Hand-over note: tilting machine vise

I visited a tool dealer who supplies toolrooms and repair shops. Their customers mill, drill and grind small parts at compound angles. Today they pack up a plain vise with wedges and lose the setting whenever the work comes out. They want a three-way tilting and swivelling machine vise: clamp once, then set and lock three angles separately.

**Work and angles**
- Holds work up to 110 mm wide and 110 mm thick, gripped at least 35 mm deep.
- Swivels all the way round. Tilts sideways at least 40° each way. Rises from level to at least 80°.
- Each angle can be read to one degree. Elevation can be trimmed finely against an indicator.
- The middle of the jaw faces may move sideways no more than 20 mm in a 40° side tilt, because the small grinders have little cross travel.

**Forces**
- 10 kN clamp force for at most 200 N on the handle. It must not slacken by itself.
- Some operators will pull 250 N on a well-oiled screw. Nothing may break.
- Locked angles hold against a 500 N cut.

**Machine**
- Tables are from 280 mm wide, and the base may not overhang them. They have 16 mm T-slots, M14 bolts, and 16 mm tenons held by M6 screws. Slot spacing varies, so count on one slot only.
- Level, the jaws' top is at most 210 mm above the table.
- At most 38 kg, for two people to lift.
- Coolant, chips and grinding dust. Oiled by hand.

**Business**
- 1,500 a year.
- Works cost of about €450. The dealer won't pay for toolmakers' sine equipment.

**Design reasoning**

**What the loads come to**

The handle sets the worst case. A pull of 250 N about 140 mm from the screw is 35 N·m. On a well-oiled thread that gives far more than the 10 kN asked for, so I size for what the hand can do.

The same pull also tries to move the locked angles. The handle sits some 375 mm from the elevation axis, and its grip 90 mm farther when folded out 40° at level, so 250 N there is 116 N·m, and the weight of beam and jaw adds an estimated 20. A 500 N cut at the open jaw, 142 mm out, is only 71 N·m, and 86 at the top corner of the thickest work. Clamping therefore loads the locks harder than cutting does.

**Three axes without losing the work**

Hinged plates stacked on a turntable are the obvious layout. A side hinge 100 mm from the middle would carry the jaws at least 100 × (1 − cos 40°) = 23 mm sideways, and more the higher they stand above it, against the 20 allowed. A plate of 240 × 200 × 25 mm in iron also weighs 8.6 kg, and I would need two. Trunnions on the tilt axis need a frame around the handle end, which blocks the elevation.

I choose curved dovetails, because their axis can lie in empty space. The turntable carries two walls cut to an arc of 77 mm radius about an axis 150 mm above the table. The cradle's runners ride on them. The middle of the jaw plates lies 19 mm above that axis and shifts 19 × sin 40° = 12 mm. The body's round head sits the same way in the cradle, at right angles, on a 43 mm radius about an axis 7 mm lower. The jaw plates top out 189 mm above the table.

**Locking**

Each dovetail has flanks flared by 14° and a curved gib on one side. Screws push the gib against the moving part, which drives the far flank into its undercut. The roll has four M6 screws. At 4 kN each and an oily 0.10, two flanks at 85 mm radius hold 2 × 0.10 × 16 kN × 0.085 = 270 N·m. The worst demand is about 107: 250 N × 0.368 m = 92 from a sideways pull on the handle with the body upright, and some 15 from its weight when tilted.

The elevation has room for two screws at about 50 mm: 2 × 0.10 × 8 kN × 0.05 = 80 N·m. That is below the 136 needed, so friction alone loses. A worm and sector would hold and trim, but the cost target rules out cutting and housing one. I use a strut from the cradle to a shoe clamped in a T-slot under the beam. Its lever about the axis is smallest at level, 47 mm, so it carries 136 / 0.047 = 2.9 kN. With the screws tight, the shoe is left 56 N·m, or 1.2 kN along the beam, so at 0.10 its M10 bolt must clamp with 12 kN, about half what grade 8.8 allows. Its sleeve has right- and left-hand M14 × 2 threads, so a turn changes the length by 4 mm for trimming. A thin nut locks each end.

The turntable turns on a 120 mm spigot. Two M14 square-head bolts run in a ring T-slot at 84 mm radius. Their 21 mm heads measure 29.7 across corners, so they pass the 32 mm entry hole but can't spin in the 25 mm slot. To hold 116 N·m at 0.10, each needs 116 / (2 × 0.10 × 0.084) = 6.9 kN, a fraction of what M14 gives.

**Screw and handle**

The screw is Tr18 × 4, left-handed so that clockwise clamps. Its lead angle is atan(4 / 16π) = 4.6°, below the 5.9° friction angle even at 0.10. An 8 mm lead would be 9° and could run back.

At a friction of 0.17, 10 kN takes 21 N·m in the thread. If the flange rubbed directly on iron, it would add 10 kN × 0.17 × 11.75 mm = 20 N·m, and the hand would need 290 N. With a needle thrust bearing it needs about 150 N.

That rests on clean needles. In a 25 mm boss the bearing would fill its recess and lie open to grinding dust, so the boss is 33 mm long and the recess 12 deep. A nitrile rubber ring on the screw's 22 mm hub closes the mouth, and the bush and collar shield the far side. The ring is 0.2 mm larger than its bore. I estimate its drag at 0.3 N·m, or 2 N in the hand. It keeps the oil can out too, so the needles are packed with grease when fitted.

The full 35 N·m gives up to 23 kN when oiled. In the 13 mm neck that is 173 MPa of compression, or 223 combined with the twist, well within pre-hardened 42CrMo4.

The grip reaches 176 mm from the screw, which stands only 165 mm above the table at level. So the lever folds outward in its socket, and the socket pulls off its 13 mm square.

**The body that carries the clamp**

The beam is 41 mm deep and 46 wide, with ways 64 wide on top. With the work gripped at the plates' top edge, 23 kN gives about 100 MPa in the section with the T-slot. The hardest spot is the 3 mm radius at the foot of the screw boss, where I estimate 165 MPa per 10 kN. At 23 kN that is 380 MPa. The boss's 33 mm foot takes bending on a section modulus of about 5000 mm³, against 3400 for a 25 mm foot with a recess for the bearing alone, and I take no credit for that. Ordinary grey iron, at about 250 MPa tensile strength, could crack there. EN-GJS-500-7 yields a little in the skin instead. So the body is ductile iron, and the other castings are grey.

The sliding jaw runs on flat ways. A straight gib takes up side play and two keeper strips stop it lifting. Flat ways are easier to grind than a dovetail, and the strips are plain bar.

**Base and making**

Two ear slots, 17 mm wide, lie in line with a 16 mm keyway, so one table slot serves both bolts and tenons. The foot is 276 mm along the slot and 238 across.

At 1,500 a year, sand casting pays for its patterns and puts iron only where needed. I give cast walls 1.5° of draft and waist the cradle and sliding jaw to save mass. The undercuts are milled, so their corners have a 3 mm radius and the walls' lips are bevelled to clear them. Seats and ways are ground. The curved gibs are cut from plate and turned. Small steel parts come from bar. Both jaw plates are one part, and standard screws, spring pins, bush, bearing and seal ring are bought.

Degree marks are engraved on the base cone, the cradle's front and one side of the head.

**Assembly**

1. Swivel bolts go in from below, and the entry hole is plugged. Turntable, washers and nuts follow.
2. The cradle rolls in from the side, then its gib and screws. An M12 dog screw from below stops the roll at 46°.
3. The body drops into the cradle. The bush, lift gib and screws follow.
4. The seal ring is glued to the screw's hub. Jaw, nut, screw and greased thrust bearing go on as one group. Then come the collar and pin, jaw gib, keepers and jaw plates.
5. Strut, pointers, warning plate and handle come last. The pointers are riveted with each axis at zero.

**Check against the brief**

- Work size: met. Plates are 125 wide, the opening is 125, and the grip is 40 deep.
- Angles: met. Full swivel, 46° each way, level to 90°.
- Reading: met upright, with single degrees on all three scales, at least 0.75 mm apart at the pointers. Open at full tilt toward the elevation scale, which then faces down: the head needs a second one on its other side, with its own pointer.
- Fine trimming: to be tested. A turn of the strut's sleeve moves the body by 2 to 5°, most near level.
- Side shift: met at level, 12 mm at 40°. Missed with the body raised: the fixed jaw's face shifts up to 16 mm, but the moving jaw's can pass 20 once it is open more than about 11 mm, and reaches 88 wide open. No layout that tilts an upright vise avoids this, as faces 125 mm apart then part sideways by 125 × sin 40° = 80 mm. Before release the dealer must accept that the small grinders take a raised, open vise only near zero swivel, where the shift runs along the table.
- Clamp force: met by calculation with the lever square to the screw, 10 kN for about 150 N. Folded out 40° to clear the table, it needs about 195 N before any friction of the jaw on its ways. Work gripped at the top edge adds at least 2 × 0.17 × 24 / 136 = 6%, which makes 207 N: missed. The instructions must have the socket reset on its square so that the last pull is made unfolded; that is to be tested. Self-locking at 0.10 friction.
- 250 N pull: to be tested. The boss radius should begin to yield locally near 20 kN. Its fatigue life at 23 kN must be worked out before release, and the radius enlarged if that is short.
- 500 N cut: the locks hold it on paper; to be tested.
- Table: met on the table's middle slot, 238 mm across, one slot used.
- Height: met, 189 mm.
- Mass: estimated at 33 kg; to be weighed.
- Cost: not costed; the parts must be priced against the €450 before release. Sand castings, bar parts, shared plates and the strut instead of a worm serve it.

Some weak spots remain. With the jaws nearly closed, only about 17 mm of nut is engaged, at 23 MPa for 10 kN. On 100 mm work I estimate 0.05 mm of jaw splay at 10 kN. The 90° stop acts through the strut, so it moves when the sleeve is turned. The elevation scale is on one side only and faces down at full tilt that way. The body drops when its gib and shoe are both loose, so the user must hold it. A brass plate riveted to the beam's flank, on the gib screws' side, warns the user to leave one elevation screw tight until a hand has the beam's end. It doesn't say "gib screw", as the jaw's gib screws sit just above it. That screw alone holds 2 × 0.10 × 4 kN × 0.05 = 40 N·m against the weight's 20, which is about 60 N in the hand at 0.33 m. The drop stays open: the shoe needs a catch, or the dealer must agree to the plate. Apart from the thrust bearing, nothing is sealed against chips, so a trial in coolant and dust must show whether the screw and ways need wipers.

design.py (build123d, millimetres) builds the pieces and their assembly, and ends with product, the parts list, where each made piece names the folder of its shop programs. Its other words: bodies: what moves as one, the first standing still; joins: how the copies of a body hold; joints: a tree, each at 0 in the pose drawn; after: joints that move first; holds_by: the pair that keeps a setting, or hand, or load; stops: copies that meet at the end of a range; loops: pins that close a linkage; couples: gears, screws, belts and cables; order: each copy with the way it comes from, and how far; show: about six seconds of the product at work; stands: false if it is held, hung or bolted down; mounted: what a wall, door or bench holds; comes_out: pulls right out; carries: the load of its use; yearly: how many are made in a year; spec: the ratings, loads, sizes and flows of such a product; turn: leaves its place by turning; lead: screwed in along its way. Part 1 of 2:

FILE: design.py
"""Three-way machine vise: it swivels on its base, rolls in the turntable and lifts in the cradle."""
from math import atan2, cos, degrees, radians, sin, sqrt, tan

from build123d import *


SWIVEL, ROLL, LIFT, CRANK = -22, 23, 33, -120  # how it is set, in degrees
PLAY, END_FLOAT, DRAFT, CAST_R = 0.05, 0.3, 1.5, 3

# Curved dovetails: radius of the seat, radius of the rim, half the width at the root, thickness of the gib
ROLL_SEAT, ROLL_RIM, ROLL_ROOT, ROLL_GIB = 77, 94, 55, 7  # this gib bridges the outer screw where the runner has left it
LIFT_SEAT, LIFT_RIM, LIFT_ROOT, LIFT_GIB = 43, 57, 32.5, 8
FLARE, RIM_GAP, GIB_GAP, DIMPLE = 14, 4, 0.5, 2
CORNER_R, LIP = 3, 4  # the undercut cones are milled, with round corners and bevelled lips that clear them
ROLL_SCREW_R, ROLL_SCREW_ANGLES = 85, (-31, -15.5, 15.5, 31)
LIFT_SCREW_R, LIFT_SCREW_ANGLES, DOG_SEAT = 51, (-35, 35), 4.5  # hexagon heads, which a spanner reaches at any roll
ROLL_MAX, LIFT_MAX = 45, 90
ROLL_END = ROLL_MAX + 1
STOP_Y, STOP_D, STOP_L, STOP_DOG, REBATE_Y = 45, 12, 40, (8.5, 6), 49.5  # a dog-point screw in a rebate inside the rear dovetail ends the roll

# Base
FOOT_R, FOOT_T, EAR_X, EAR_Y, EAR_R = 119, 16, 138, 47, 5
SLOT_X, SLOT_W = 123, 17  # for M14 table bolts
KEY_W, KEY_DEPTH, KEY_SCREW_X, KEY_TAP = 16, 5, 103, (12, 15)  # for two 16 mm tenons DIN 6322 with M6 screws, chosen to suit the table
BASE_H, CONE_R, CONE_Z, DISC_R = 32, 109, 18, 102
SPIGOT_D, SPIGOT_PLAY, SPIGOT_H, BORE_RELIEF = 120, 0.1, 11, (121.5, 6)
BOLT_R, BOLT_D, BOLT_L, BOLT_HEAD = 84, 14, 50, (21, 9)
RING_W, RING_LIP, RING_HEAD_W, RING_DEPTH = 16, 10, 25, 20  # ring T-slot
ENTRY_D, ENTRY_ANGLE, ENTRY_DEPTH = 32, 68, BASE_H - RING_DEPTH + 0.1  # the bolts' way in, plugged level with the slot's floor

# Turntable, heights above its underside
DISC_T, DECK_Z, WALL_Z, ROLL_Z = 21, 32, 59, 118
WALL_X, WALL_IN, FRONT, REAR = 68, 47, 81, 72
WALL_PLAN = [(53.5, -FRONT - 1), (WALL_X, -69), (WALL_X, 65), (60, REAR + 1)]
SPOT_D, SPOT_Z, BOLT_HOLE = 32, 19.4, 15

# Cradle, from the roll axis
CRADLE_TOP, LIFT_Z, FLANGE_IN, BELLY_R = -30, -7, 41, 87
RELIEF_R, RELIEF_X, REST_X, REST_GAP = 64, 25, 24, 0.1  # room for the head, and a notch that stops the beam just past level
LIFT_DROP = LIFT_Z - CRADLE_TOP

# Body, from the lift axis
HEAD_X, HEAD_TOP, SEAT_Y, LEDGE_Y, HORN_Z, CENTRE_HOLE = 59, 42, 2, 10, -19, (5, 6)
GROOVES, GROOVE_END, GROOVE_RUNOUT = ((40, 55), (24, 49.5)), 30, 25  # width and radius; they run out under the beam
WAY_X, WAY_TOP, WAY_UNDER, WAY_FROM, WAY_TO = 32, 6, -10, 43, 277
BEAM_X, BEAM_UNDER, BEAM_FILLET, BEAM_BEVEL, NOTCH_R = 23, -35, 10, 30, 4
TAIL_Y, TAIL_X, TAIL_BEVEL = 250, BEAM_X + 2, 9  # the beam's lower edges are bevelled at 60 degrees toward its end
BOSS_X, BOSS_Y, BOSS_L, BOSS_TOP, BOSS_BEVEL, BOSS_FILLET = 20, 298, 33, 40, 6, 3
BUSH_D, BUSH_L, THRUST_SEAT_D = 19, 20, 30.4  # the screw's bush, and the recess for its seal ring, flange and thrust bearing
TRACK_W, TRACK_LIP, TRACK_HEAD_W, TRACK_DEPTH = 11, 5, 18, 13  # T-slot for the strut
BODY_END = BOSS_Y + BOSS_L

# Jaws
PLATE_W, PLATE_H, PLATE_T, PLATE_Z, PLATE_SCREW_X, PLATE_SCREW_Z = 125, 40, 15, 6.2, 41, 27
PLATE_CBORE, TIP_POCKET, POCKET_R = (11.5, 7), (20, 10.5), 0.5  # the pocket takes the screw's tip at full opening
JAW_X, JAW_L, JAW_TOP, WAIST_X, WAIST_TOP, WAIST_Z, BAND_FRONT, BAND_REAR = 57, 136, 42, 51.5, 39, 10, 17, 15
JAW_GIB_T, JAW_GIB_H, JAW_GIB_Z, JAW_GIB_YS = 5, 15, -2, (34, 68, 102)
KEEPER_W, KEEPER_T, KEEPER_X, KEEPER_SCREW_X, KEEPER_YS = 28, 6, 39, 45, (22, 52, 84, 114)
TAP_DEPTH, TAP_DRILLED = 15, 19  # blind M6 holes

# Lead screw, Tr18 x 4 left-hand so that it clamps clockwise, and handle
SCREW_Z, SCREW_D, PITCH, THREAD_DEPTH, THREAD_TIP, THREAD_ANGLE = 22, 18, 4, 2.25, 1.4, 30
SCREW_L, SCREW_CENTRE, FLANGE_D, FLANGE_T, NECK_D, NECK_L = 158, 4, 28, 4, 13, 7
HUB_D, HUB_L, SEAL_T = 22, 9, 4  # the hub carries the seal ring, drawn just clear of the bore it rubs, and stops the nut
JOURNAL_D, THRUST_D, NEEDLE_D, RACE_T = 17, 30, 2, 1  # needle thrust bearing AXK 1730 between two washers AS 1730
COLLAR_D, COLLAR_T, CROSS_PIN_D = 26, 10, 5
SQUARE, SQUARE_PLAY, SQUARE_L = 13, 0.15, 20  # 13 mm drive square
NUT_D, NUT_L, NUT_BORE, NUT_MOUTH, NUT_SCREW_Y, JAW_BORE, NUT_ACCESS = 26, 36, 14, 19, 8, 19, 26
SOCKET_D, SOCKET_L, SOCKET_END_R, SOCKET_PILOT = 26, 47, 8, (13.5, 23)  # it slips on the square
LEVER_D, LEVER_Z, LEVER_L, KNURL_L = 13, 34, 168, 25
LEVER_FLAT, LEVER_EYE, SLOT_END, SWING = 18, 5.2, 3.2, 90  # the lever swings out in a slot of the socket to clear the table
GRIP_FROM, GRIP_L, GRIP_NECK_D, GRIP_D = 106, 70, 18, 23
OPENING = 125
OPEN = PITCH * (11.5 + CRANK / 360)
JAW_Y = SEAT_Y + 2 * PLATE_T + OPEN
THRUST_T = NEEDLE_D + 2 * RACE_T
THRUST_SINK = FLANGE_T + SEAL_T  # whole pitches, so that the screw meshes with its nut
COLLAR_Z = BOSS_L - THRUST_SINK + END_FLOAT
SQUARE_Z = COLLAR_Z + COLLAR_T - 0.5
SLOT_FLOOR = LEVER_Z - LEVER_D / 2 - PLAY

# Strut: a turnbuckle from the cradle to a shoe under the beam
STRUT_L, ROD_D, ROD_L, ROD_THREAD, ROD_THREAD_L, ROD_NECK, EYE_T, EYE_FLAT = 154, 16, 68, 14, 30, 4, 10, 16
STRUT_NUT_AF, STRUT_NUT_T = 21, 7  # one locks each end of the sleeve
SLEEVE_AF, SLEEVE_L, SLEEVE_THREAD_L, PIN_D, PIN_HEAD, CLIP_GROOVE = 22, 60, 26, 8, (12, 3), (6, 0.75)
FORK_X, FORK_R, FORK_GAP, FORK_ROOT, CLEVIS_T = 12, 11, 10.2, 13.5, 10
ANCHOR_Y, ANCHOR_Z, ANCHOR_X, ANCHOR_SCREW_X = 104, -59, 26, 19
CLIP_Z, CLIP_END = -2 * FORK_X - 0.2 - CLIP_GROOVE[1], 2.5
SHOE_DROP, SHOE_L, SHOE_BOLT_Y, SHOE_BOLT_HEAD = 24, 38, 26, (16, 7)

# Scales and pointers
ROLL_TICK_DEPTH, LIFT_TICK_DEPTH, BASE_TICK_D, BASE_TICK_DEPTH = 0.25, 0.15, 1, 0.2
ROLL_TICKS, LIFT_TICKS, BASE_TICKS = range(-ROLL_MAX, ROLL_MAX + 1), range(LIFT_MAX + 1), range(360)
POINTER_L, POINTER_W, POINTER_T, POINTER_TIP, POINTER_SLOPE, POINTER_GAP = 26, 7, 0.8, 7, 0.9, 0.6
RIVET_X, RIVET_D, RIVET_L = 9.5, 2, 5
WARNING_L, WARNING_H, WARNING_Y, WARNING_Z, WARNING_RIVET_X = 80, 14, 195, -26, 36  # a plate on the beam's flank, on the gib screws' side

UP, DOWN = (Align.CENTER, Align.CENTER, Align.MIN), (Align.CENTER, Align.CENTER, Align.MAX)
CUT, SIDES, LEAN = Mode.SUBTRACT, (-1, 1), tan(radians(DRAFT))


def polar(r, angle):
    return r * cos(radians(angle)), r * sin(radians(angle))


def flank(r, seat, root):
    """How far out along the axis a dovetail's cone lies at radius r."""
    return root + (r - seat) * tan(radians(FLARE))


def shoe_y(lift):
    """Where the strut's upper pin stands along the body."""
    _, y, z = Vector(0, ANCHOR_Y, ANCHOR_Z - LIFT_Z).rotate(Axis.X, -lift)
    return y + sqrt(STRUT_L**2 - (BEAM_UNDER - SHOE_DROP - z) ** 2)


def tick_length(angle):
    return 6 if angle % 10 == 0 else 4.5 if angle % 5 == 0 else 3


def facing(origin, normal, x_dir=None):
    return Location(Plane(origin, x_dir=x_dir, z_dir=normal))


# Places that pieces share; z points out of the face
TRACK_END = shoe_y(LIFT_MAX) + SHOE_BOLT_Y - SHOE_BOLT_HEAD[0] / 2 + sqrt(TRACK_HEAD_W**2 - SHOE_BOLT_HEAD[0] ** 2) / 2
STOP_AT = facing((0, STOP_Y, -SPIGOT_H), (0, 0, -1))
ENTRY_AT = facing((*polar(BOLT_R, ENTRY_ANGLE), 0), (0, 0, -1))
REST_Z = LIFT_Z + BEAM_UNDER - REST_GAP
CHANNEL_FAR = -WAY_X - JAW_GIB_T - GIB_GAP
ROLL_APEX = flank(ROLL_SCREW_R, ROLL_SEAT, ROLL_ROOT) + ROLL_GIB - DIMPLE
LIFT_APEX = flank(LIFT_SCREW_R, LIFT_SEAT, LIFT_ROOT) + LIFT_GIB - DIMPLE
ROLL_GIB_AT, LIFT_GIB_AT = facing((0, 0, ROLL_Z), (0, -1, 0), (1, 0, 0)), facing((0, 0, LIFT_Z), (-1, 0, 0), (0, -1, 0))
ROLL_DIMPLES = [Pos(*polar(ROLL_SCREW_R, a - 90), ROLL_APEX) for a in ROLL_SCREW_ANGLES]
LIFT_DIMPLES = [Pos(*polar(LIFT_SCREW_R, a - 90), LIFT_APEX) for a in LIFT_SCREW_ANGLES]
JAW_DIMPLES = [facing((-WAY_X - JAW_GIB_T + DIMPLE, y, JAW_GIB_Z), (-1, 0, 0)) for y in JAW_GIB_YS]
NUT_DIMPLE = facing((DIMPLE - NUT_D / 2, JAW_L - NUT_SCREW_Y, SCREW_Z), (-1, 0, 0))
LEVER_PIN_AT = facing((0, SOCKET_D / 2, LEVER_Z), (0, 1, 0))
POINTER_DROP = POINTER_TIP + POINTER_GAP
ROLL_POINTER = Pos(0, WALL_PLAN[0][1], DISC_T) * Rot(90 - DRAFT, 0, 0) * Pos(0, ROLL_Z - ROLL_SEAT - POINTER_DROP - DISC_T)
LIFT_POINTER = Pos(HEAD_X, 0, CRADLE_TOP) * Rot(0, 0, 90) * Rot(90 + DRAFT, 0, 0) * Pos(0, LIFT_DROP - LIFT_SEAT - POINTER_DROP)
SWIVEL_POINTER = facing((DISC_R, 0, POINTER_DROP), (1, 0, 0), (0, -1, 0))
FLAT_RIVETS = [Pos(s * RIVET_X, 0) for s in SIDES]
ROUND_RIVETS = [Pos(0, 0, -DISC_R) * Rot(0, s * degrees(RIVET_X / DISC_R), 0) * Pos(0, 0, DISC_R) for s in SIDES]
TURNTABLE_RIVETS = [ROLL_POINTER * p for p in FLAT_RIVETS] + [SWIVEL_POINTER * p for p in ROUND_RIVETS]
CRADLE_RIVETS = [LIFT_POINTER * p for p in FLAT_RIVETS]
WARNING_AT = facing((-BEAM_X, WARNING_Y, WARNING_Z), (-1, 0, 0), (0, -1, 0))
WARNING_RIVETS = [WARNING_AT * Pos(s * WARNING_RIVET_X, 0) for s in SIDES]
ANCHOR_HOLES = [facing((s * ANCHOR_SCREW_X, REAR, ANCHOR_Z), (0, 1, 0)) for s in SIDES]
FIXED_HOLES = [facing((s * PLATE_SCREW_X, SEAT_Y, PLATE_SCREW_Z), (0, 1, 0)) for s in SIDES]
MOVING_HOLES = [facing((s * PLATE_SCREW_X, 0, PLATE_SCREW_Z), (0, -1, 0)) for s in SIDES]
KEEPER_HOLES = [facing((s * KEEPER_SCREW_X, y, WAY_UNDER), (0, 0, -1)) for s in SIDES for y in KEEPER_YS]


def block(x0, x1, y0, y1, z0, z1, mode=Mode.ADD):
    with Locations((x0, y0, z0)):
        Box(x1 - x0, y1 - y0, z1 - z0, align=Align.MIN, mode=mode)


def drill(places, d, depth):
    with Locations(*[p * Pos(0, 0, 1) for p in places]):
        Cylinder(d / 2, depth + 1, align=DOWN, mode=CUT)


def tap_m6(places, depth=TAP_DEPTH, drilled=TAP_DRILLED):
    drill(places, 6, depth)
    drill(places, 5, drilled)


def dimple(places):
    with Locations(*places):
        Cone(0, 2 * DIMPLE, 2 * DIMPLE, align=UP, mode=CUT)


def eye(r, bore, flat):
    """Ends a rod along z in a ball, with two flats and a hole along x."""
    Sphere(r, arc_size2=0, align=DOWN)
    drill([facing((r, 0, 0), (1, 0, 0))], bore, 2 * r)
    block(EYE_T / 2, r, -r, r, -r, flat, CUT)
    block(-r, -EYE_T / 2, -r, r, -r, flat, CUT)


def outline(points):
    """A face from corners (x, y), or (x, y, radius) where one is round."""
    with BuildSketch() as face:
        with BuildLine():
            Polyline(*[p[:2] for p in points], close=True)
        make_face()
        for x, y, r in (p for p in points if len(p) == 3):
            fillet(face.vertices().sort_by_distance((x, y, 0))[0], r)
    return face.sketch


def turned(points):
    """A solid about z from corners (radius, z)."""
    with BuildPart() as part:
        with BuildSketch(Plane.XZ):
            add(outline(points))
        revolve()
    return part.part


def prism(plane, points, half):
    with BuildPart() as part:
        with BuildSketch(plane):
            add(outline(points))
        extrude(amount=half, both=True)
    return part.part


def runner(seat, rim, root, end, side):
    """One side of a male dovetail, from its rim outward, as (radius, z)."""
    r, root = seat - PLAY, root - PLAY
    return [(rim, side * flank(rim, seat, root)), (r, side * flank(r, seat, root), CORNER_R), (r, side * end), (0, side * end)][::side]


def hook(seat, rim, root, side):
    """One side of a female dovetail, from its floor outward, as (radius, z)."""
    floor, lip = rim + RIM_GAP, seat + LIP * cos(radians(FLARE))
    points = [(floor, flank(floor, seat, root), CORNER_R), (lip, flank(lip, seat, root)), (seat, root + LIP), (seat, 100), (0, 100)]
    return [(r, side * z, *corner) for r, z, *corner in points][::side]


def engrave(face, radius, angles, depth):
    """V-shaped ticks that run inward from the rim of a face; 0 degrees is its -y."""
    vee = [(-2 * depth, depth), (0, -depth), (2 * depth, depth)]
    ticks = {length: prism(Plane.XZ.offset(radius), vee, length) for length in set(map(tick_length, angles))}
    add([face * Rot(0, 0, a) * ticks[tick_length(a)] for a in angles], mode=CUT)


def thread_groove(root, crest, turns):
    """Turns of a left-hand trapezoidal groove, which crosses +x at every whole pitch."""
    wide = THREAD_TIP / 2 + abs(crest - root) * tan(radians(THREAD_ANGLE / 2))
    with BuildPart() as turn:
        with BuildLine() as path:
            Helix(PITCH, PITCH, root, lefthand=True)
        with BuildSketch(Plane.XZ):
            add(outline([(root, -THREAD_TIP / 2), (crest, -wide), (crest, wide), (root, THREAD_TIP / 2)]))
        sweep(path=path.line, is_frenet=True)
    return [Pos(0, 0, k * PITCH) * turn.part for k in turns]


def base_foot(below=0):
    """The lozenge plate as cast."""
    bulge = atan2(EAR_Y, EAR_X) + atan2(sqrt(EAR_X**2 + EAR_Y**2 - FOOT_R**2), FOOT_R)
    apex = FOOT_R / sin(bulge)
    half = [(EAR_X, -EAR_Y, EAR_R), (EAR_X, EAR_Y, EAR_R), (0, apex, FOOT_R)]
    with BuildPart() as foot:
        with BuildSketch(Plane.XY.offset(-below)):
            add(outline(half + [(-x, -y, r) for x, y, r in half]))
            if below:
                offset(amount=below * LEAN)
        extrude(amount=FOOT_T + below, taper=DRAFT)
        fillet(foot.edges().group_by(Axis.Z)[-1], 2)
    return foot.part


def make_base():
    slope = Vector(CONE_R - DISC_R, 0, CONE_Z - BASE_H).normalized()
    start = Pos(Vector(DISC_R + BASE_TICK_D / 2 - BASE_TICK_DEPTH, 0, BASE_H) - slope)
    ticks = {n: extrude(start * Circle(BASE_TICK_D / 2), n + 1, slope) for n in set(map(tick_length, BASE_TICKS))}
    with BuildPart() as base:
        add(base_foot())
        add(turned([(0, FOOT_T), (CONE_R, FOOT_T), (CONE_R, CONE_Z), (DISC_R, BASE_H), (0, BASE_H)]))
        drill([Pos(0, 0, BASE_H)], SPIGOT_D, BASE_H)
        drill([facing((0, 0, 0), (0, 0, -1))], *BORE_RELIEF)
        for width, top in (RING_W, BASE_H), (RING_HEAD_W, BASE_H - RING_LIP):
            add(turned([(BOLT_R + s * width / 2, z) for s, z in ((-1, top), (-1, BASE_H - RING_DEPTH), (1, BASE_H - RING_DEPTH), (1, top))]), mode=CUT)
        drill([ENTRY_AT], ENTRY_D, ENTRY_DEPTH)
        with BuildSketch():
            with GridLocations(2 * EAR_X, 0, 2, 1):
                SlotCenterToCenter(2 * (EAR_X - SLOT_X), SLOT_W)
        extrude(amount=FOOT_T, mode=CUT)
        block(-EAR_X, EAR_X, -KEY_W / 2, KEY_W / 2, 0, KEY_DEPTH, CUT)
        tap_m6([facing((s * KEY_SCREW_X, 0, KEY_DEPTH), (0, 0, -1)) for s in SIDES], *KEY_TAP)
        add([Rot(0, 0, a) * ticks[tick_length(a)] for a in BASE_TICKS], mode=CUT)
    return base.part


def turntable_top():
    """The disc with its two walls and the deck between them, as cast."""
    gap = WALL_IN + (WALL_Z - DECK_Z) * LEAN
    with BuildPart() as top:
        Cylinder(DISC_R, DISC_T, align=UP)
        with BuildSketch(Plane.XY.offset(DISC_T)):
            add(outline(WALL_PLAN + [(-x, y) for x, y in WALL_PLAN[::-1]]))
        extrude(amount=WALL_Z - DISC_T, taper=DRAFT)
        fillet(top.edges().filter_by(GeomType.LINE).filter_by_position(Axis.Z, DISC_T, DISC_T), CAST_R)
        add(prism(Plane.YZ, [(-gap, WALL_Z), (-WALL_IN, DECK_Z, CAST_R), (WALL_IN, DECK_Z, CAST_R), (gap, WALL_Z)], DISC_R), mode=CUT)
    return top.part


def make_turntable():
    bolts = [Pos(s * BOLT_R, 0, DECK_Z) for s in SIDES]
    with BuildPart() as table:
        add(turntable_top())
        r = (SPIGOT_D - SPIGOT_PLAY) / 2
        add(turned([(0, 0), (0, -SPIGOT_H), (r - 1, -SPIGOT_H), (r, 1 - SPIGOT_H), (r, 0)]))  # spigot
        room = hook(ROLL_SEAT, ROLL_RIM, ROLL_ROOT, -1) + hook(ROLL_SEAT, ROLL_RIM, ROLL_ROOT + ROLL_GIB + GIB_GAP, 1)
        add(ROLL_GIB_AT * turned(room), mode=CUT)
        drill(bolts, SPOT_D, DECK_Z - SPOT_Z)
        drill(bolts, BOLT_HOLE, DECK_Z)
        drill([ROLL_GIB_AT * p * Rot(180, 0, 0) for p in ROLL_DIMPLES], 6, FRONT + CAST_R - ROLL_APEX)
        drill([STOP_AT], STOP_D, STOP_L)
        drill(TURNTABLE_RIVETS, RIVET_D, RIVET_L + 1)
    return table.part


def cradle_waist():
    """The room round the belly between the cradle's flanges, as cast."""
    top, low = CRADLE_TOP + 5, -ROLL_RIM - 5
    gap = [(s * (FLANGE_IN + (CRADLE_TOP - z) * LEAN), z) for s, z in ((-1, top), (-1, low), (1, low), (1, top))]
    side = [(s * (HEAD_X - (CRADLE_TOP - z) * LEAN), z) for s, z in ((-1, top), (-1, low), (1, low), (1, top))]
    with BuildPart() as room:
        add(prism(Plane.YZ, gap, 2 * ROLL_RIM))
        with BuildSketch(Plane.XZ) as section:
            add(outline(side))
            Circle(BELLY_R, mode=Mode.INTERSECT)
            fillet(section.vertices().group_by(Axis.Y)[0], CAST_R)
        extrude(amount=FLANGE_IN + 5, both=True, mode=CUT)
        fillet(room.edges(Select.NEW).filter_by_position(Axis.Z, low, top - 1), 2)
    return room.part

def stop_rebate():
    """The room for the stop screw inside the rear flange, as cast; its two ends meet the screw's dog."""
    apex, low = STOP_DOG[0] / 2 / sin(radians(ROLL_END)), -ROLL_RIM - 5
    half = (apex - low) * tan(radians(ROLL_END))
    with BuildPart() as room:
        add(prism(Plane.YZ, [(0, CRADLE_TOP), (0, low), (REBATE_Y + (CRADLE_TOP - low) * LEAN, low), (REBATE_Y, CRADLE_TOP)], half))
        with BuildSketch(Plane.XZ) as section:
            add(outline([(0, apex), (-half, low), (half, low)]))
            Circle(BELLY_R, mode=CUT)
            fillet(section.vertices().group_by(Axis.Y)[-1], CAST_R)
        extrude(amount=-REAR, mode=Mode.INTERSECT)
        fillet(room.faces().sort_by(Axis.Y)[-1].edges().filter_by_position(Axis.Z, low + 1, 0), 2)
    return room.part


CRADLE_RELIEF = [(LIFT_RIM + RIM_GAP, -RELIEF_X - 1), (RELIEF_R, -RELIEF_X, 2), (RELIEF_R, RELIEF_X, 2), (LIFT_RIM + RIM_GAP, RELIEF_X + 1)]


def make_cradle():
    front = facing((0, 0, 0), (0, -1, 0), (1, 0, 0))
    with BuildPart() as cradle:
        add(front * turned(runner(ROLL_SEAT, ROLL_RIM, ROLL_ROOT, REAR, -1) + runner(ROLL_SEAT, ROLL_RIM, ROLL_ROOT, FRONT, 1)))
        add([cradle_waist(), stop_rebate()], mode=CUT)
        split(bisect_by=Plane.XY.offset(CRADLE_TOP), keep=Keep.BOTTOM)
        room = hook(LIFT_SEAT, LIFT_RIM, LIFT_ROOT, -1) + CRADLE_RELIEF + hook(LIFT_SEAT, LIFT_RIM, LIFT_ROOT + LIFT_GIB + GIB_GAP, 1)
        add(LIFT_GIB_AT * turned(room), mode=CUT)
        drill([LIFT_GIB_AT * p * Rot(180, 0, 0) for p in LIFT_DIMPLES], 6, HEAD_X - LIFT_APEX)
        block(-REST_X, REST_X, 0, REAR, REST_Z, CRADLE_TOP, CUT)
        tap_m6(ANCHOR_HOLES)
        drill(CRADLE_RIVETS, RIVET_D, RIVET_L + 1)
        engrave(front * Pos(0, 0, FRONT), ROLL_SEAT, ROLL_TICKS, ROLL_TICK_DEPTH)
    return cradle.part

def curved_gib(seat, rim, root, thick, top, half):
    with BuildPart() as gib:
        add(turned([(r, flank(r, seat, root) + t) for r, t in ((seat + LIP, 0), (rim, 0), (rim, thick), (seat + LIP, thick))]))
        block(-half, half, -rim - 1, top, 0, 100, Mode.INTERSECT)
    return gib.part


ROLL_GIB_SIZES = ROLL_SEAT, ROLL_RIM, ROLL_ROOT, ROLL_GIB, WALL_Z - ROLL_Z, WALL_X - 1
LIFT_GIB_SIZES = LIFT_SEAT, LIFT_RIM, LIFT_ROOT, LIFT_GIB, -LIFT_DROP, LIFT_RIM


def make_roll_gib():
    with BuildPart() as gib:
        add(curved_gib(*ROLL_GIB_SIZES))
        dimple(ROLL_DIMPLES)
    return gib.part


def make_lift_gib():
    with BuildPart() as gib:
        add(curved_gib(*LIFT_GIB_SIZES))
        drill([p * Pos(0, 0, DIMPLE) for p in LIFT_DIMPLES], DOG_SEAT, DIMPLE)
    return gib.part


def screw_boss():
    """The boss that takes the screw's thrust; its front and flanks run into the beam with a radius."""
    half = [(BOSS_X, WAY_TOP), (BOSS_X, BOSS_TOP - BOSS_BEVEL * sqrt(3)), (BOSS_X - BOSS_BEVEL, BOSS_TOP)]
    foot = [(0, BOSS_Y, WAY_TOP)] + [(s * BOSS_X, BOSS_Y + BOSS_L / 2, WAY_TOP) for s in SIDES]
    with BuildPart() as boss:
        block(-WAY_X, WAY_X, WAY_TO, BODY_END, 0, WAY_TOP)
        add(prism(Plane.XZ.offset(-BOSS_Y - BOSS_L / 2), half + [(-x, z) for x, z in half[::-1]], BOSS_L / 2))
        fillet([boss.edges().sort_by_distance(p)[0] for p in foot], BOSS_FILLET)
        block(-BEAM_X, BEAM_X, WAY_TO, BODY_END, 0, BOSS_TOP, Mode.INTERSECT)
    return boss.part


def make_body():
    side = facing((0, 0, 0), (1, 0, 0), (0, 1, 0))
    with BuildPart() as body:
        add(side * turned(runner(LIFT_SEAT, LIFT_RIM, LIFT_ROOT, HEAD_X, -1) + runner(LIFT_SEAT, LIFT_RIM, LIFT_ROOT, HEAD_X, 1)))
        add(prism(Plane.YZ, [(-60, 60), (-60, HEAD_TOP), (SEAT_Y, HEAD_TOP), (SEAT_Y, PLATE_Z), (LEDGE_Y, PLATE_Z), (LEDGE_Y, HORN_Z, NOTCH_R), (60, HORN_Z), (60, 60)], HEAD_X), mode=CUT)
        block(-BEAM_X, BEAM_X, SEAT_Y, BODY_END, BEAM_UNDER, WAY_TOP)
        fillet(body.edges().filter_by(Axis.X).sort_by_distance((0, sqrt(LIFT_RIM**2 - BEAM_UNDER**2), BEAM_UNDER))[0], BEAM_FILLET)
        chamfer(body.edges().filter_by(Axis.X).sort_by_distance((0, BODY_END, BEAM_UNDER))[0], BEAM_BEVEL)
        block(PLAY - WAY_X, WAY_X - PLAY, WAY_FROM, WAY_TO, WAY_UNDER + PLAY, WAY_TOP)
        add(screw_boss())
        high = TAIL_BEVEL * sqrt(3)
        for x in -TAIL_X, TAIL_X:
            vee = [(x - TAIL_BEVEL, BEAM_UNDER), (x + TAIL_BEVEL, BEAM_UNDER), (x, BEAM_UNDER + high)]
            add(prism(Plane.XZ.offset(-BODY_END), vee, BODY_END - TAIL_Y), mode=CUT)
            with Locations((x, TAIL_Y, BEAM_UNDER)):
                Cone(TAIL_BEVEL, 0, high, align=UP, mode=CUT)
        for width, radius in GROOVES:
            with BuildSketch(Plane.YZ):
                with BuildLine():
                    path = CenterArc((0, 0), radius + GROOVE_RUNOUT, 90, 180 + GROOVE_END)
                SlotArc(path, 2 * GROOVE_RUNOUT)
            extrude(amount=width / 2, both=True, mode=CUT)
        for width, low in (TRACK_W, 0), (TRACK_HEAD_W, TRACK_LIP):
            with BuildSketch(Plane.XY.offset(BEAM_UNDER + low)):
                SlotCenterPoint((0, BODY_END), (0, TRACK_END), width)
            extrude(amount=TRACK_DEPTH - low, mode=CUT)
        drill([facing((0, BODY_END, SCREW_Z), (0, 1, 0))], BUSH_D, BOSS_L)
        drill([facing((0, BOSS_Y - BOSS_FILLET, SCREW_Z), (0, -1, 0))], THRUST_SEAT_D, BOSS_FILLET + THRUST_SINK + THRUST_T)
        drill([facing((s * HEAD_X, 0, 0), (s, 0, 0)) for s in SIDES], *CENTRE_HOLE)
        tap_m6(FIXED_HOLES)
        drill(WARNING_RIVETS, RIVET_D, RIVET_L + 1)
        engrave(side * Pos(0, 0, HEAD_X), LIFT_SEAT, [-a for a in LIFT_TICKS], LIFT_TICK_DEPTH)
    return body.part


def jaw_waist():
    """The recess in the top and flanks of the sliding jaw, between its two bands, as cast."""
    top = JAW_TOP + 5
    lean, taper = (top - WAIST_Z) * LEAN, (WAIST_TOP - WAIST_Z) * LEAN
    y0, y1 = BAND_FRONT, JAW_L - BAND_REAR
    recess = [(y0 - lean, top), (y0, WAIST_Z, CAST_R), (y1, WAIST_Z, CAST_R), (y1 + lean, top)]
    waist = [(-WAIST_X, WAIST_Z), (WAIST_X, WAIST_Z), (WAIST_X - taper, WAIST_TOP, 2), (taper - WAIST_X, WAIST_TOP, 2)]
    with BuildPart() as room:
        add(prism(Plane.YZ, recess, 2 * JAW_X))
        add(prism(Plane.XZ, waist, JAW_L), mode=CUT)
        fillet(room.edges(Select.LAST).filter_by(lambda e: e.center().Z < WAIST_Z + 0.1 or e.bounding_box().size.Y < JAW_L / 2), 2)
    return room.part


def make_sliding_jaw():
    rear = [facing((0, JAW_L, SCREW_Z), (0, 1, 0))]
    with BuildPart() as jaw:
        block(-JAW_X, JAW_X, 0, JAW_L, WAY_UNDER, JAW_TOP)
        add(jaw_waist(), mode=CUT)
        block(CHANNEL_FAR, WAY_X, 0, JAW_L, WAY_UNDER, WAY_TOP, CUT)
        drill(rear, JAW_BORE, JAW_L)
        drill(rear, NUT_D, NUT_L)
        tap_m6(MOVING_HOLES + KEEPER_HOLES)
        drill([facing((-JAW_X, y, JAW_GIB_Z), (-1, 0, 0)) for y in JAW_GIB_YS], 6, JAW_X + CHANNEL_FAR)
        lock = [facing((-JAW_X, JAW_L - NUT_SCREW_Y, SCREW_Z), (-1, 0, 0))]
        drill(lock, 6, JAW_X)
        drill(lock, 6.6, NUT_ACCESS)
    return jaw.part


def make_jaw_gib():
    with BuildPart() as gib:
        block(-WAY_X - JAW_GIB_T, -WAY_X, 0, JAW_L, JAW_GIB_Z - JAW_GIB_H / 2, JAW_GIB_Z + JAW_GIB_H / 2)
        dimple(JAW_DIMPLES)
    return gib.part


def make_keeper():
    with BuildPart() as keeper:
        Box(KEEPER_W, JAW_L, KEEPER_T, align=DOWN)
        drill([Pos(KEEPER_SCREW_X - KEEPER_X, y - JAW_L / 2) for y in KEEPER_YS], 6.6, KEEPER_T)
    return keeper.part


def make_jaw_plate():
    screws = [Pos(s * PLATE_SCREW_X, PLATE_SCREW_Z - PLATE_Z, PLATE_T) for s in SIDES]
    with BuildPart() as plate:
        block(-PLATE_W / 2, PLATE_W / 2, 0, PLATE_H, 0, PLATE_T)
        drill(screws, 6.6, PLATE_T)
        drill(screws, *PLATE_CBORE)
        drill([facing((0, SCREW_Z - PLATE_Z, 0), (0, 0, -1))], *TIP_POCKET)
        floors = plate.edges().filter_by(GeomType.CIRCLE).filter_by_position(Axis.Z, 1, PLATE_T - 1)
        fillet(floors.filter_by(lambda edge: edge.radius >= PLATE_CBORE[0] / 2), POCKET_R)
    return plate.part


def make_lead_screw():
    r, root, neck, journal = SCREW_D / 2, SCREW_D / 2 - THREAD_DEPTH, NECK_D / 2, (JOURNAL_D - PLAY) / 2
    end, hub = SQUARE_Z + SQUARE_L, FLANGE_T + HUB_L
    with BuildPart() as screw:
        add(turned([(0, SCREW_CENTRE - SCREW_L), (SCREW_CENTRE / sqrt(3), -SCREW_L), (neck, -SCREW_L), (r, r - neck - SCREW_L),
                    (r, -hub - NECK_L), (neck, -hub - NECK_L), (neck, -hub), (HUB_D / 2, -hub), (HUB_D / 2, -FLANGE_T), (FLANGE_D / 2, -FLANGE_T),
                    (FLANGE_D / 2, 0), (journal, 0), (journal, end - 1), (journal - 1, end), (0, end)]))
        with BuildSketch(Plane.XY.offset(SQUARE_Z)):
            Circle(r)
            Rectangle(SQUARE - SQUARE_PLAY, SQUARE - SQUARE_PLAY, mode=CUT)
        extrude(amount=SQUARE_L, mode=CUT)
        drill([facing((r, 0, COLLAR_Z + COLLAR_T / 2), (1, 0, 0))], CROSS_PIN_D, SCREW_D + 1)
        for turn in thread_groove(root, r + 0.2, range(-SCREW_L // PITCH - 1, -(hub + NECK_L) // PITCH + 1)):
            add(turn, mode=CUT)
    return screw.part


def make_lead_nut():
    r, bore, mouth = (NUT_D - PLAY) / 2, NUT_BORE / 2, NUT_MOUTH / 2
    lead = (mouth - bore) / sqrt(3)
    with BuildPart() as nut:
        add(turned([(mouth, 0), (bore, -lead), (bore, lead - NUT_L), (mouth, -NUT_L), (r - 0.5, -NUT_L), (r, 1.5 - NUT_L), (r, 0)]))
        dimple([facing((NUT_D / 2 - DIMPLE, 0, -NUT_SCREW_Y), (1, 0, 0))])
        for turn in thread_groove(bore + THREAD_DEPTH, bore - 0.2, range(-NUT_L // PITCH - 1, 1)):
            add(turn, mode=CUT)
    return nut.part


def make_collar():
    with BuildPart() as collar:
        Cylinder(COLLAR_D / 2, COLLAR_T, align=UP)
        chamfer(collar.edges().filter_by(GeomType.CIRCLE), 0.5)
        Hole(JOURNAL_D / 2)
        drill([facing((COLLAR_D / 2, 0, COLLAR_T / 2), (1, 0, 0))], CROSS_PIN_D, COLLAR_D + 1)
    return collar.part


def make_socket():
    r, mouth = SOCKET_D / 2, [facing((0, 0, 0), (0, 0, -1))]
    with BuildPart() as socket:
        add(turned([(0, 0), (r - 1, 0), (r, 1), (r, SOCKET_L, SOCKET_END_R), (0, SOCKET_L)]))
        drill(mouth, *SOCKET_PILOT)
        Box(SQUARE, SQUARE, SQUARE_L, align=UP, mode=CUT)
        with BuildSketch(Plane.XY.offset(SLOT_FLOOR)):
            SlotCenterPoint((-r, 0), (SLOT_END, 0), FORK_GAP)
        extrude(amount=SOCKET_L, mode=CUT)
        drill([LEVER_PIN_AT], CROSS_PIN_D, SOCKET_D + 1)
    return socket.part


def make_lever():  # its knurl is drawn plain
    r = LEVER_D / 2
    with BuildPart() as lever:
        add(turned([(0, 0), (r, 0), (r, LEVER_L - 1), (r - 1, LEVER_L), (0, LEVER_L)]))
        eye(r, LEVER_EYE, LEVER_FLAT)
    return lever.part


def make_grip():
    neck, r = GRIP_NECK_D / 2, GRIP_D / 2
    with BuildPart() as grip:
        add(turned([(0, 0), (neck, 0, 1.5), (neck, 10, 40), (r + 0.5, GRIP_L - 22, 150), (r - 2, GRIP_L, 8), (0, GRIP_L)]))
        add(Pos(0, 0, -GRIP_FROM) * make_lever(), mode=CUT)
    return grip.part


def make_eye_rod():
    r, thread, start = ROD_D / 2, ROD_THREAD / 2, ROD_L - ROD_THREAD_L
    with BuildPart() as rod:
        add(turned([(0, 0), (r, 0), (r, start - ROD_NECK), (thread - 1.5, start - ROD_NECK), (thread - 1.5, start), (thread, start),
                    (thread, ROD_L - 1.5), (thread - 1.5, ROD_L), (0, ROD_L)]))
        eye(r, PIN_D, EYE_FLAT)
    return rod.part


def make_sleeve():
    with BuildPart() as sleeve:
        with BuildSketch():
            RegularPolygon(SLEEVE_AF / 2, 6, major_radius=False)
        extrude(amount=SLEEVE_L / 2, both=True)
        r, z = SLEEVE_AF / 2 - 0.5, SLEEVE_L / 2
        add(turned([(0, -z), (r, -z), (r + 3, 3 - z), (r + 3, z - 3), (r, z), (0, z)]), mode=Mode.INTERSECT)
        Hole(ROD_THREAD / 2 - 1)
        drill([facing((0, 0, s * z), (0, 0, s)) for s in SIDES], ROD_THREAD, SLEEVE_THREAD_L)  # one right-hand thread, one left-hand
    return sleeve.part


def fork(reach):
    """Two cheeks about a pin along x, on a foot whose sole lies reach below the pin."""
    with BuildPart() as cheeks:
        with BuildSketch(Plane.YZ):
            Circle(FORK_R)
            Rectangle(2 * FORK_R, reach, align=(Align.CENTER, Align.MAX))
            Circle(PIN_D / 2, mode=CUT)
        extrude(amount=FORK_X, both=True)
        block(-FORK_GAP / 2, FORK_GAP / 2, -FORK_R, FORK_R, -FORK_ROOT, FORK_R, CUT)
    return cheeks.part


def make_anchor():
    reach = ANCHOR_Y - REAR
    with BuildPart() as anchor:
        add(fork(reach))
        block(-ANCHOR_X, ANCHOR_X, -FORK_R, FORK_R, -reach, CLEVIS_T - reach)
        drill([Pos(s * ANCHOR_SCREW_X, 0, CLEVIS_T - reach) for s in SIDES], 6.6, CLEVIS_T)
    return anchor.part


def make_shoe():
    with BuildPart() as shoe:
        add(fork(SHOE_DROP))
        block(-FORK_X, FORK_X, -FORK_R, SHOE_L, -SHOE_DROP, CLEVIS_T - SHOE_DROP)
        drill([Pos(0, SHOE_BOLT_Y, CLEVIS_T - SHOE_DROP)], 10.5, CLEVIS_T)
    return shoe.part


def make_clevis_pin():
    r, head, groove, end = (PIN_D - PLAY) / 2, PIN_HEAD[0] / 2, CLIP_GROOVE[0] / 2, CLIP_Z - CLIP_END
    return turned([(0, PIN_HEAD[1]), (head, PIN_HEAD[1]), (head, 0), (r, 0), (r, CLIP_Z + CLIP_GROOVE[1]), (groove, CLIP_Z + CLIP_GROOVE[1]),
                   (groove, CLIP_Z), (r, CLIP_Z), (r, end + 0.5), (r - 0.5, end), (0, end)])


def pointer_outline():
    with BuildSketch() as shape:
        SlotOverall(POINTER_L, POINTER_W)
        add(outline([(-POINTER_TIP * POINTER_SLOPE, 0), (POINTER_TIP * POINTER_SLOPE, 0), (0, POINTER_TIP)]))
    return shape.sketch


def make_pointer():
    with BuildPart() as pointer:
        extrude(pointer_outline(), POINTER_T)
        drill([p * Pos(0, 0, POINTER_T) for p in FLAT_RIVETS], RIVET_D + 0.2, POINTER_T + 1)
    return pointer.part


def make_swivel_pointer():
    with BuildPart() as pointer:
        extrude(pointer_outline(), 2, both=True)
        with BuildSketch(Plane.XZ):
            with Locations((0, -DISC_R)):
                Circle(DISC_R + POINTER_T)
                Circle(DISC_R, mode=CUT)
        extrude(amount=POINTER_L, both=True, mode=Mode.INTERSECT)
        drill([p * Pos(0, 0, POINTER_T) for p in ROUND_RIVETS], RIVET_D + 0.2, POINTER_T + 1)
    return pointer.part


def make_warning_plate():  # its stamped words are not drawn: leave one elevation screw tight until you hold the beam's end
    with BuildPart() as plate:
        block(-WARNING_L / 2, WARNING_L / 2, -WARNING_H / 2, WARNING_H / 2, 0, POINTER_T)
        drill([Pos(s * WARNING_RIVET_X, 0, POINTER_T) for s in SIDES], RIVET_D + 0.2, POINTER_T + 1)
    return plate.part


# Standard parts
def hexagon(af, z0, z1):
    return extrude(Plane.XY.offset(z0) * RegularPolygon(af / 2, 6, major_radius=False), z1 - z0)

def make_cap_screw(length):
    return turned([(0, -length), (2.4, -length), (3, 0.6 - length), (3, 0), (5, 0), (5, 5.4), (4.5, 6), (0, 6)]) - hexagon(5, 2.7, 6)


def make_cone_screw(length):
    """Its origin is the apex of the point."""
    top = length + 0.75
    return turned([(0, 0.75), (0.75, 0.75), (3, 3), (3, top), (0, top)]) - hexagon(3, top - 3.5, top)


def make_dog_screw(d, length, dog, af, head):
    """Its origin is the middle of the dog's end."""
    r, high = dog[0] / 2, dog[1]
    return turned([(0, 0), (r, 0), (r, high), (d / 2, high + d / 2 - r), (d / 2, length), (0, length)]) + hexagon(af, length, length + head)


def make_core_plug():
    """Its closed end lies at z = 0; the cup is oversize and springs into its bore."""
    r = (ENTRY_D + 0.1) / 2
    return turned([(0, 0), (r, 0, 2.5), (r, 8), (r - 1.5, 8), (r - 1.5, 1.5, 1), (0, 1.5)])


def make_square_bolt(d, length, head):
    return turned([(0, 0), (d / 2, 0), (d / 2, length - 1), (d / 2 - 1, length), (0, length)]) + Box(head[0], head[0], head[1], align=DOWN)


def make_nut(d, af, height):
    return hexagon(af, 0, height) & turned([(d / 2, 0), (af / 2, 0), (af * 0.6, af * 0.06), (af * 0.6, height - af * 0.06), (af / 2, height), (d / 2, height)])


def make_washer(bore, d, thick):
    return turned([(bore / 2, 0), (d / 2, 0), (d / 2, thick), (bore / 2, thick)])


def make_spring_pin(d, length):  # as fitted and without its slit
    return turned([(0.3 * d, 0), (0.4 * d, 0), (d / 2, d / 6), (d / 2, length - d / 6), (0.4 * d, length), (0.3 * d, length)])


def make_clip():
    return make_washer(CLIP_GROOVE[0], 12, 0.7) - Pos(6, 0) * Box(12, 5.3, 2)


def make_rivet():  # without its grooves
    return turned([(0, -RIVET_L), (RIVET_D / 2, -RIVET_L), (RIVET_D / 2, 0), (1.8, 0), (1.8, 1.3, 1.2), (0, 1.3)])


# Where the moving groups stand
TABLE = Rot(0, 0, SWIVEL) * Pos(0, 0, BASE_H)
CRADLE = TABLE * Pos(0, 0, ROLL_Z) * Rot(0, ROLL, 0)
BODY = CRADLE * Pos(0, 0, LIFT_Z) * Rot(LIFT, 0, 0)
JAW = BODY * Pos(0, JAW_Y, 0)
SCREW = BODY * Pos(0, BOSS_Y + THRUST_SINK, SCREW_Z) * Rot(-90, 0, 0) * Rot(0, 0, CRANK)
SOCKET = SCREW * Pos(0, 0, COLLAR_Z + COLLAR_T)
LEVER = SOCKET * facing((0, 0, LEVER_Z), (-1, 0, 0), (0, 1, 0))
ANCHOR = CRADLE * Pos(0, ANCHOR_Y, ANCHOR_Z) * Rot(-90, 0, 0)
SHOE = BODY * Pos(0, shoe_y(LIFT), BEAM_UNDER - SHOE_DROP) * Rot(0, 180, 0)
STRUT = facing(ANCHOR.position, SHOE.position - ANCHOR.position, Plane(CRADLE).x_dir)
SWIVEL_BOLTS = [TABLE * Pos(s * BOLT_R, 0) for s in SIDES]
SHOE_BOLT = SHOE * Pos(0, SHOE_BOLT_Y, -SHOE_DROP)
PINS = [p * facing((FORK_X, 0, 0), (1, 0, 0)) for p in (ANCHOR, SHOE)]

if __name__ == "__main__":
    plate, keeper, rod, pointer, pin, clip, rivet = make_jaw_plate(), make_keeper(), make_eye_rod(), make_pointer(), make_clevis_pin(), make_clip(), make_rivet()
    cap, cone, long_cone, lock_nut = make_cap_screw(20), make_cone_screw(16), make_cone_screw(25), make_nut(6, 10, 3)
    bolt, washer, nut = make_square_bolt(BOLT_D, BOLT_L, BOLT_HEAD), make_washer(15, 28, 2.5), make_nut(BOLT_D, 21, 12.8)
    short_cap, lift_screw, spring_pin = make_cap_screw(16), make_dog_screw(6, 25, (4, 3), 8, 5), make_spring_pin(CROSS_PIN_D, 24)

    race, strut_nut = make_washer(JOURNAL_D, THRUST_D, RACE_T), make_nut(ROD_THREAD, STRUT_NUT_AF, STRUT_NUT_T)
    plate_screws = [BODY * p for p in FIXED_HOLES] + [JAW * p for p in MOVING_HOLES]
    rivets = [TABLE * p for p in TURNTABLE_RIVETS] + [CRADLE * p for p in CRADLE_RIVETS] + [BODY * p for p in WARNING_RIVETS]
    cones = [TABLE * ROLL_GIB_AT * p for p in ROLL_DIMPLES] + [JAW * NUT_DIMPLE]
    assembly = Compound(children=[
        Location() * make_base(),  # Base-1
        ENTRY_AT * Pos(0, 0, -ENTRY_DEPTH) * make_core_plug(),  # Entry plug-1
        TABLE * make_turntable(),  # Turntable-1
        *[p * Pos(0, 0, -RING_LIP) * bolt for p in SWIVEL_BOLTS],  # Swivel bolt
        *[p * Pos(0, 0, SPOT_Z) * washer for p in SWIVEL_BOLTS],  # Swivel washer
        *[p * Pos(0, 0, SPOT_Z + 2.5) * nut for p in SWIVEL_BOLTS],  # Swivel nut
        CRADLE * make_cradle(),  # Cradle-1
        TABLE * ROLL_GIB_AT * make_roll_gib(),  # Roll gib-1
        TABLE * STOP_AT * Pos(0, 0, -STOP_L) * make_dog_screw(STOP_D, STOP_L, STOP_DOG, 16, 9),  # Stop screw-1
        BODY * make_body(),  # Body-1
        SCREW * Pos(0, 0, THRUST_T + 0.5) * make_washer(JOURNAL_D, BUSH_D + PLAY, BUSH_L),  # Bush-1
        CRADLE * LIFT_GIB_AT * make_lift_gib(),  # Lift gib-1
        *[p * cone for p in cones],  # Lock screw
        *[CRADLE * LIFT_GIB_AT * p * lift_screw for p in LIFT_DIMPLES],  # Lift screw
        JAW * make_sliding_jaw(),  # Sliding jaw-1
        JAW * make_jaw_gib(),  # Jaw gib-1
        *[JAW * p * long_cone for p in JAW_DIMPLES],  # Gib screw
        *[JAW * facing((-JAW_X, y, JAW_GIB_Z), (-1, 0, 0)) * lock_nut for y in JAW_GIB_YS],  # Gib nut
        *[JAW * Pos(0, JAW_L / 2, WAY_UNDER) * Rot(0, 0, a) * Pos(KEEPER_X, 0) * keeper for a in (180, 0)],  # Keeper
        *[JAW * p * Pos(0, 0, KEEPER_T) * short_cap for p in KEEPER_HOLES],  # Keeper screw
        BODY * facing((0, SEAT_Y, PLATE_Z), (0, 1, 0), (-1, 0, 0)) * plate,  # Jaw plate-1
        JAW * facing((0, 0, PLATE_Z), (0, -1, 0), (1, 0, 0)) * plate,  # Jaw plate-2
        *[p * Pos(0, 0, PLATE_T - PLATE_CBORE[1]) * cap for p in plate_screws],  # Plate screw
        SCREW * make_lead_screw(),  # Lead screw-1
        SCREW * Pos(0, 0, -THRUST_SINK) * make_washer(HUB_D, THRUST_SEAT_D - PLAY, SEAL_T),  # Seal ring-1
        *[SCREW * Pos(0, 0, z) * race for z in (0, RACE_T + NEEDLE_D)],  # Thrust washer
        SCREW * Pos(0, 0, RACE_T) * make_washer(JOURNAL_D, THRUST_D, NEEDLE_D),  # Thrust bearing-1
        JAW * Pos(0, JAW_L, SCREW_Z) * Rot(-90, 0, 180) * make_lead_nut(),  # Lead nut-1
        SCREW * Pos(0, 0, COLLAR_Z) * make_collar(),  # Collar-1
        SCREW * facing((-12, 0, COLLAR_Z + COLLAR_T / 2), (1, 0, 0)) * spring_pin,  # Cross pin-1
        SOCKET * make_socket(),  # Socket-1
        SOCKET * LEVER_PIN_AT * Pos(0, 0, 1 - SOCKET_D) * spring_pin,  # Lever pin-1
        LEVER * make_lever(),  # Lever-1
        LEVER * Pos(0, 0, GRIP_FROM) * make_grip(),  # Grip-1
        ANCHOR * make_anchor(),  # Anchor-1
        *[CRADLE * p * Pos(0, 0, CLEVIS_T) * cap for p in ANCHOR_HOLES],  # Anchor screw
        SHOE * make_shoe(),  # Shoe-1
        SHOE_BOLT * Pos(0, 0, -TRACK_LIP) * make_square_bolt(10, 30, SHOE_BOLT_HEAD),  # Shoe bolt-1
        SHOE_BOLT * Pos(0, 0, CLEVIS_T) * make_washer(10.5, 20, 2),  # Shoe washer-1
        SHOE_BOLT * Pos(0, 0, CLEVIS_T + 2) * make_nut(10, 16, 8.4),  # Shoe nut-1
        STRUT * rod,  # Lower rod-1
        STRUT * Pos(0, 0, (STRUT_L - SLEEVE_L) / 2 - STRUT_NUT_T) * strut_nut,  # Strut nut-1
        STRUT * Pos(0, 0, STRUT_L / 2) * make_sleeve(),  # Sleeve-1
        STRUT * Pos(0, 0, (STRUT_L + SLEEVE_L) / 2) * strut_nut,  # Left-hand nut-1
        STRUT * Pos(0, 0, STRUT_L) * Rot(180, 0, 0) * rod,  # Upper rod-1
        *[p * pin for p in PINS],  # Clevis pin
        *[p * Pos(0, 0, CLIP_Z) * clip for p in PINS],  # Clip
        *[p * pointer for p in (TABLE * ROLL_POINTER, CRADLE * LIFT_POINTER)],  # Pointer
        TABLE * SWIVEL_POINTER * make_swivel_pointer(),  # Swivel pointer-1
        BODY * WARNING_AT * make_warning_plate(),  # Warning plate-1
        *[p * Pos(0, 0, POINTER_T) * rivet for p in rivets],  # Rivet
    ])


def point(place, *xyz):
    return list((place * Pos(*xyz)).position) if xyz else list(place.position)


def way(place, *xyz):
    return list((place * Pos(*xyz)).position - place.position)


def copies(name, first, last):
    return [f"{name}-{n}" for n in range(first, last + 1)]


def put(names, place, direction, travel):
    return {"put": names if isinstance(names, list) else [names], "from": way(place, *direction), "travel": travel}


def thread(male, d, pitch, z0, z1, **more):
    return {"male": male, "d": d, "pitch": pitch, "from": [0, 0, z0], "to": [0, 0, z1], **more}


def made(folder, material, finish, **more):
    return {"folder": folder, "material": material, "finish": finish, **more}


def bought(name, **more):
    return {"bought": name, "finish": "blackened steel", **more}


X, Y, Z, NX, NY, NZ = (1, 0, 0), (0, 1, 0), (0, 0, 1), (-1, 0, 0), (0, -1, 0), (0, 0, -1)
IRON, BLACK = "cast iron", "blackened steel"
PAINT, JAW_PAINT = "#46494d paint", "#6c7074 paint"  # machined faces are masked and stay bright
BRIGHT = "steel"  # milled iron, painted only where it is left as cast
TURN = 360 / PITCH

product = {
    "name": "Three-way tilting and swivelling machine vise, 125 mm",
    "yearly": 1500,
    "pieces": {
        "Base": made("base", IRON, PAINT),
        "Turntable": made("turntable", IRON, PAINT),
        "Cradle": made("cradle", IRON, BRIGHT),
        "Body": made("body", "ductile iron", BRIGHT),  # EN-GJS-500-7: it carries the clamp force
        "Sliding jaw": made("sliding_jaw", IRON, JAW_PAINT),
        "Roll gib": made("roll_gib", "alloy steel 42CrMo4", "steel"),
        "Lift gib": made("lift_gib", "alloy steel 42CrMo4", "steel"),
        "Jaw gib": made("jaw_gib", "steel C45", "steel"),
        "Keeper": made("keeper", "steel C45", "steel"),
        "Jaw plate": made("jaw_plate", "tool steel O1", "ground steel"),
        "Lead screw": made("lead_screw", "alloy steel 42CrMo4", BLACK),
        "Lead nut": made("lead_nut", "phosphor bronze", "bronze"),
        "Collar": made("collar", "steel C45", BLACK),
        "Socket": made("socket", "steel C45", BLACK),
        "Lever": made("lever", "alloy steel 42CrMo4", BLACK),
        "Grip": made("grip", "bakelite", "black plastic"),
        "Anchor": made("anchor", "steel C45", BLACK),
        "Shoe": made("shoe", "steel C45", BLACK),
        "Lower rod": made("lower_rod", "steel C45", BLACK, threads=[thread(True, ROD_THREAD, 2, ROD_L - ROD_THREAD_L, ROD_L)]),
        "Upper rod": made("upper_rod", "steel C45", BLACK, threads=[thread(True, ROD_THREAD, 2, ROD_L - ROD_THREAD_L, ROD_L, left=True)]),
        "Sleeve": made("sleeve", "free-cutting steel 11SMnPb30", BLACK, threads=[thread(False, ROD_THREAD, 2, s * (SLEEVE_L / 2 - SLEEVE_THREAD_L), s * SLEEVE_L / 2, left=s > 0) for s in SIDES]),
        "Clevis pin": made("clevis_pin", "steel C45", BLACK),
        "Pointer": made("pointer", "brass C260", "brass"),
        "Swivel pointer": made("swivel_pointer", "brass C260", "brass"),
        "Warning plate": made("warning_plate", "brass C260", "brass"),
        "Swivel bolt": bought("square-head bolt GB/T 8 M14x50, 8.8", material="steel", threads=[thread(True, BOLT_D, 2, 16, BOLT_L)]),
        "Swivel washer": bought("ISO7089 M14"),
        "Swivel nut": bought("ISO4032 M14"),
        "Lock screw": bought("cone-point set screw ISO 4027 M6x16", material="steel", threads=[thread(True, 6, 1, 3, 16.75)]),
        "Gib screw": bought("cone-point set screw ISO 4027 M6x25", material="steel", threads=[thread(True, 6, 1, 3, 25.75)]),
        "Gib nut": bought("ISO4035 M6"),
        "Keeper screw": bought("ISO4762 M6x16"),
        "Plate screw": bought("ISO4762 M6x20"),
        "Anchor screw": bought("ISO4762 M6x20"),
        "Lift screw": bought("hexagon set screw with dog point DIN 561 M6x25", material="steel", threads=[thread(True, 6, 1, 4, 25)]),
        "Stop screw": bought("hexagon set screw with dog point DIN 561 M12x40", material="steel", threads=[thread(True, STOP_D, 1.75, 8, STOP_L)]),
        "Entry plug": bought("cup core plug DIN 443 32", material="steel", finish="zinc steel"),
        "Bush": bought("wrapped plain bush ISO 3547 17x19x20, PTFE-lined", material="bronze", finish="bronze"),
        "Thrust bearing": bought("needle thrust bearing AXK 1730", material="steel", finish="steel"),
        "Thrust washer": bought("hardened thrust bearing washer AS 1730", material="steel", finish="steel"),
        "Seal ring": bought("cut rubber ring 22x30.6x4", material="nitrile rubber", finish="black plastic"),
        "Lever pin": bought("heavy spring pin ISO 8752 5x24", material="spring steel"),
        "Cross pin": bought("heavy spring pin ISO 8752 5x24", material="spring steel"),
        "Strut nut": bought("ISO4035 M14"),
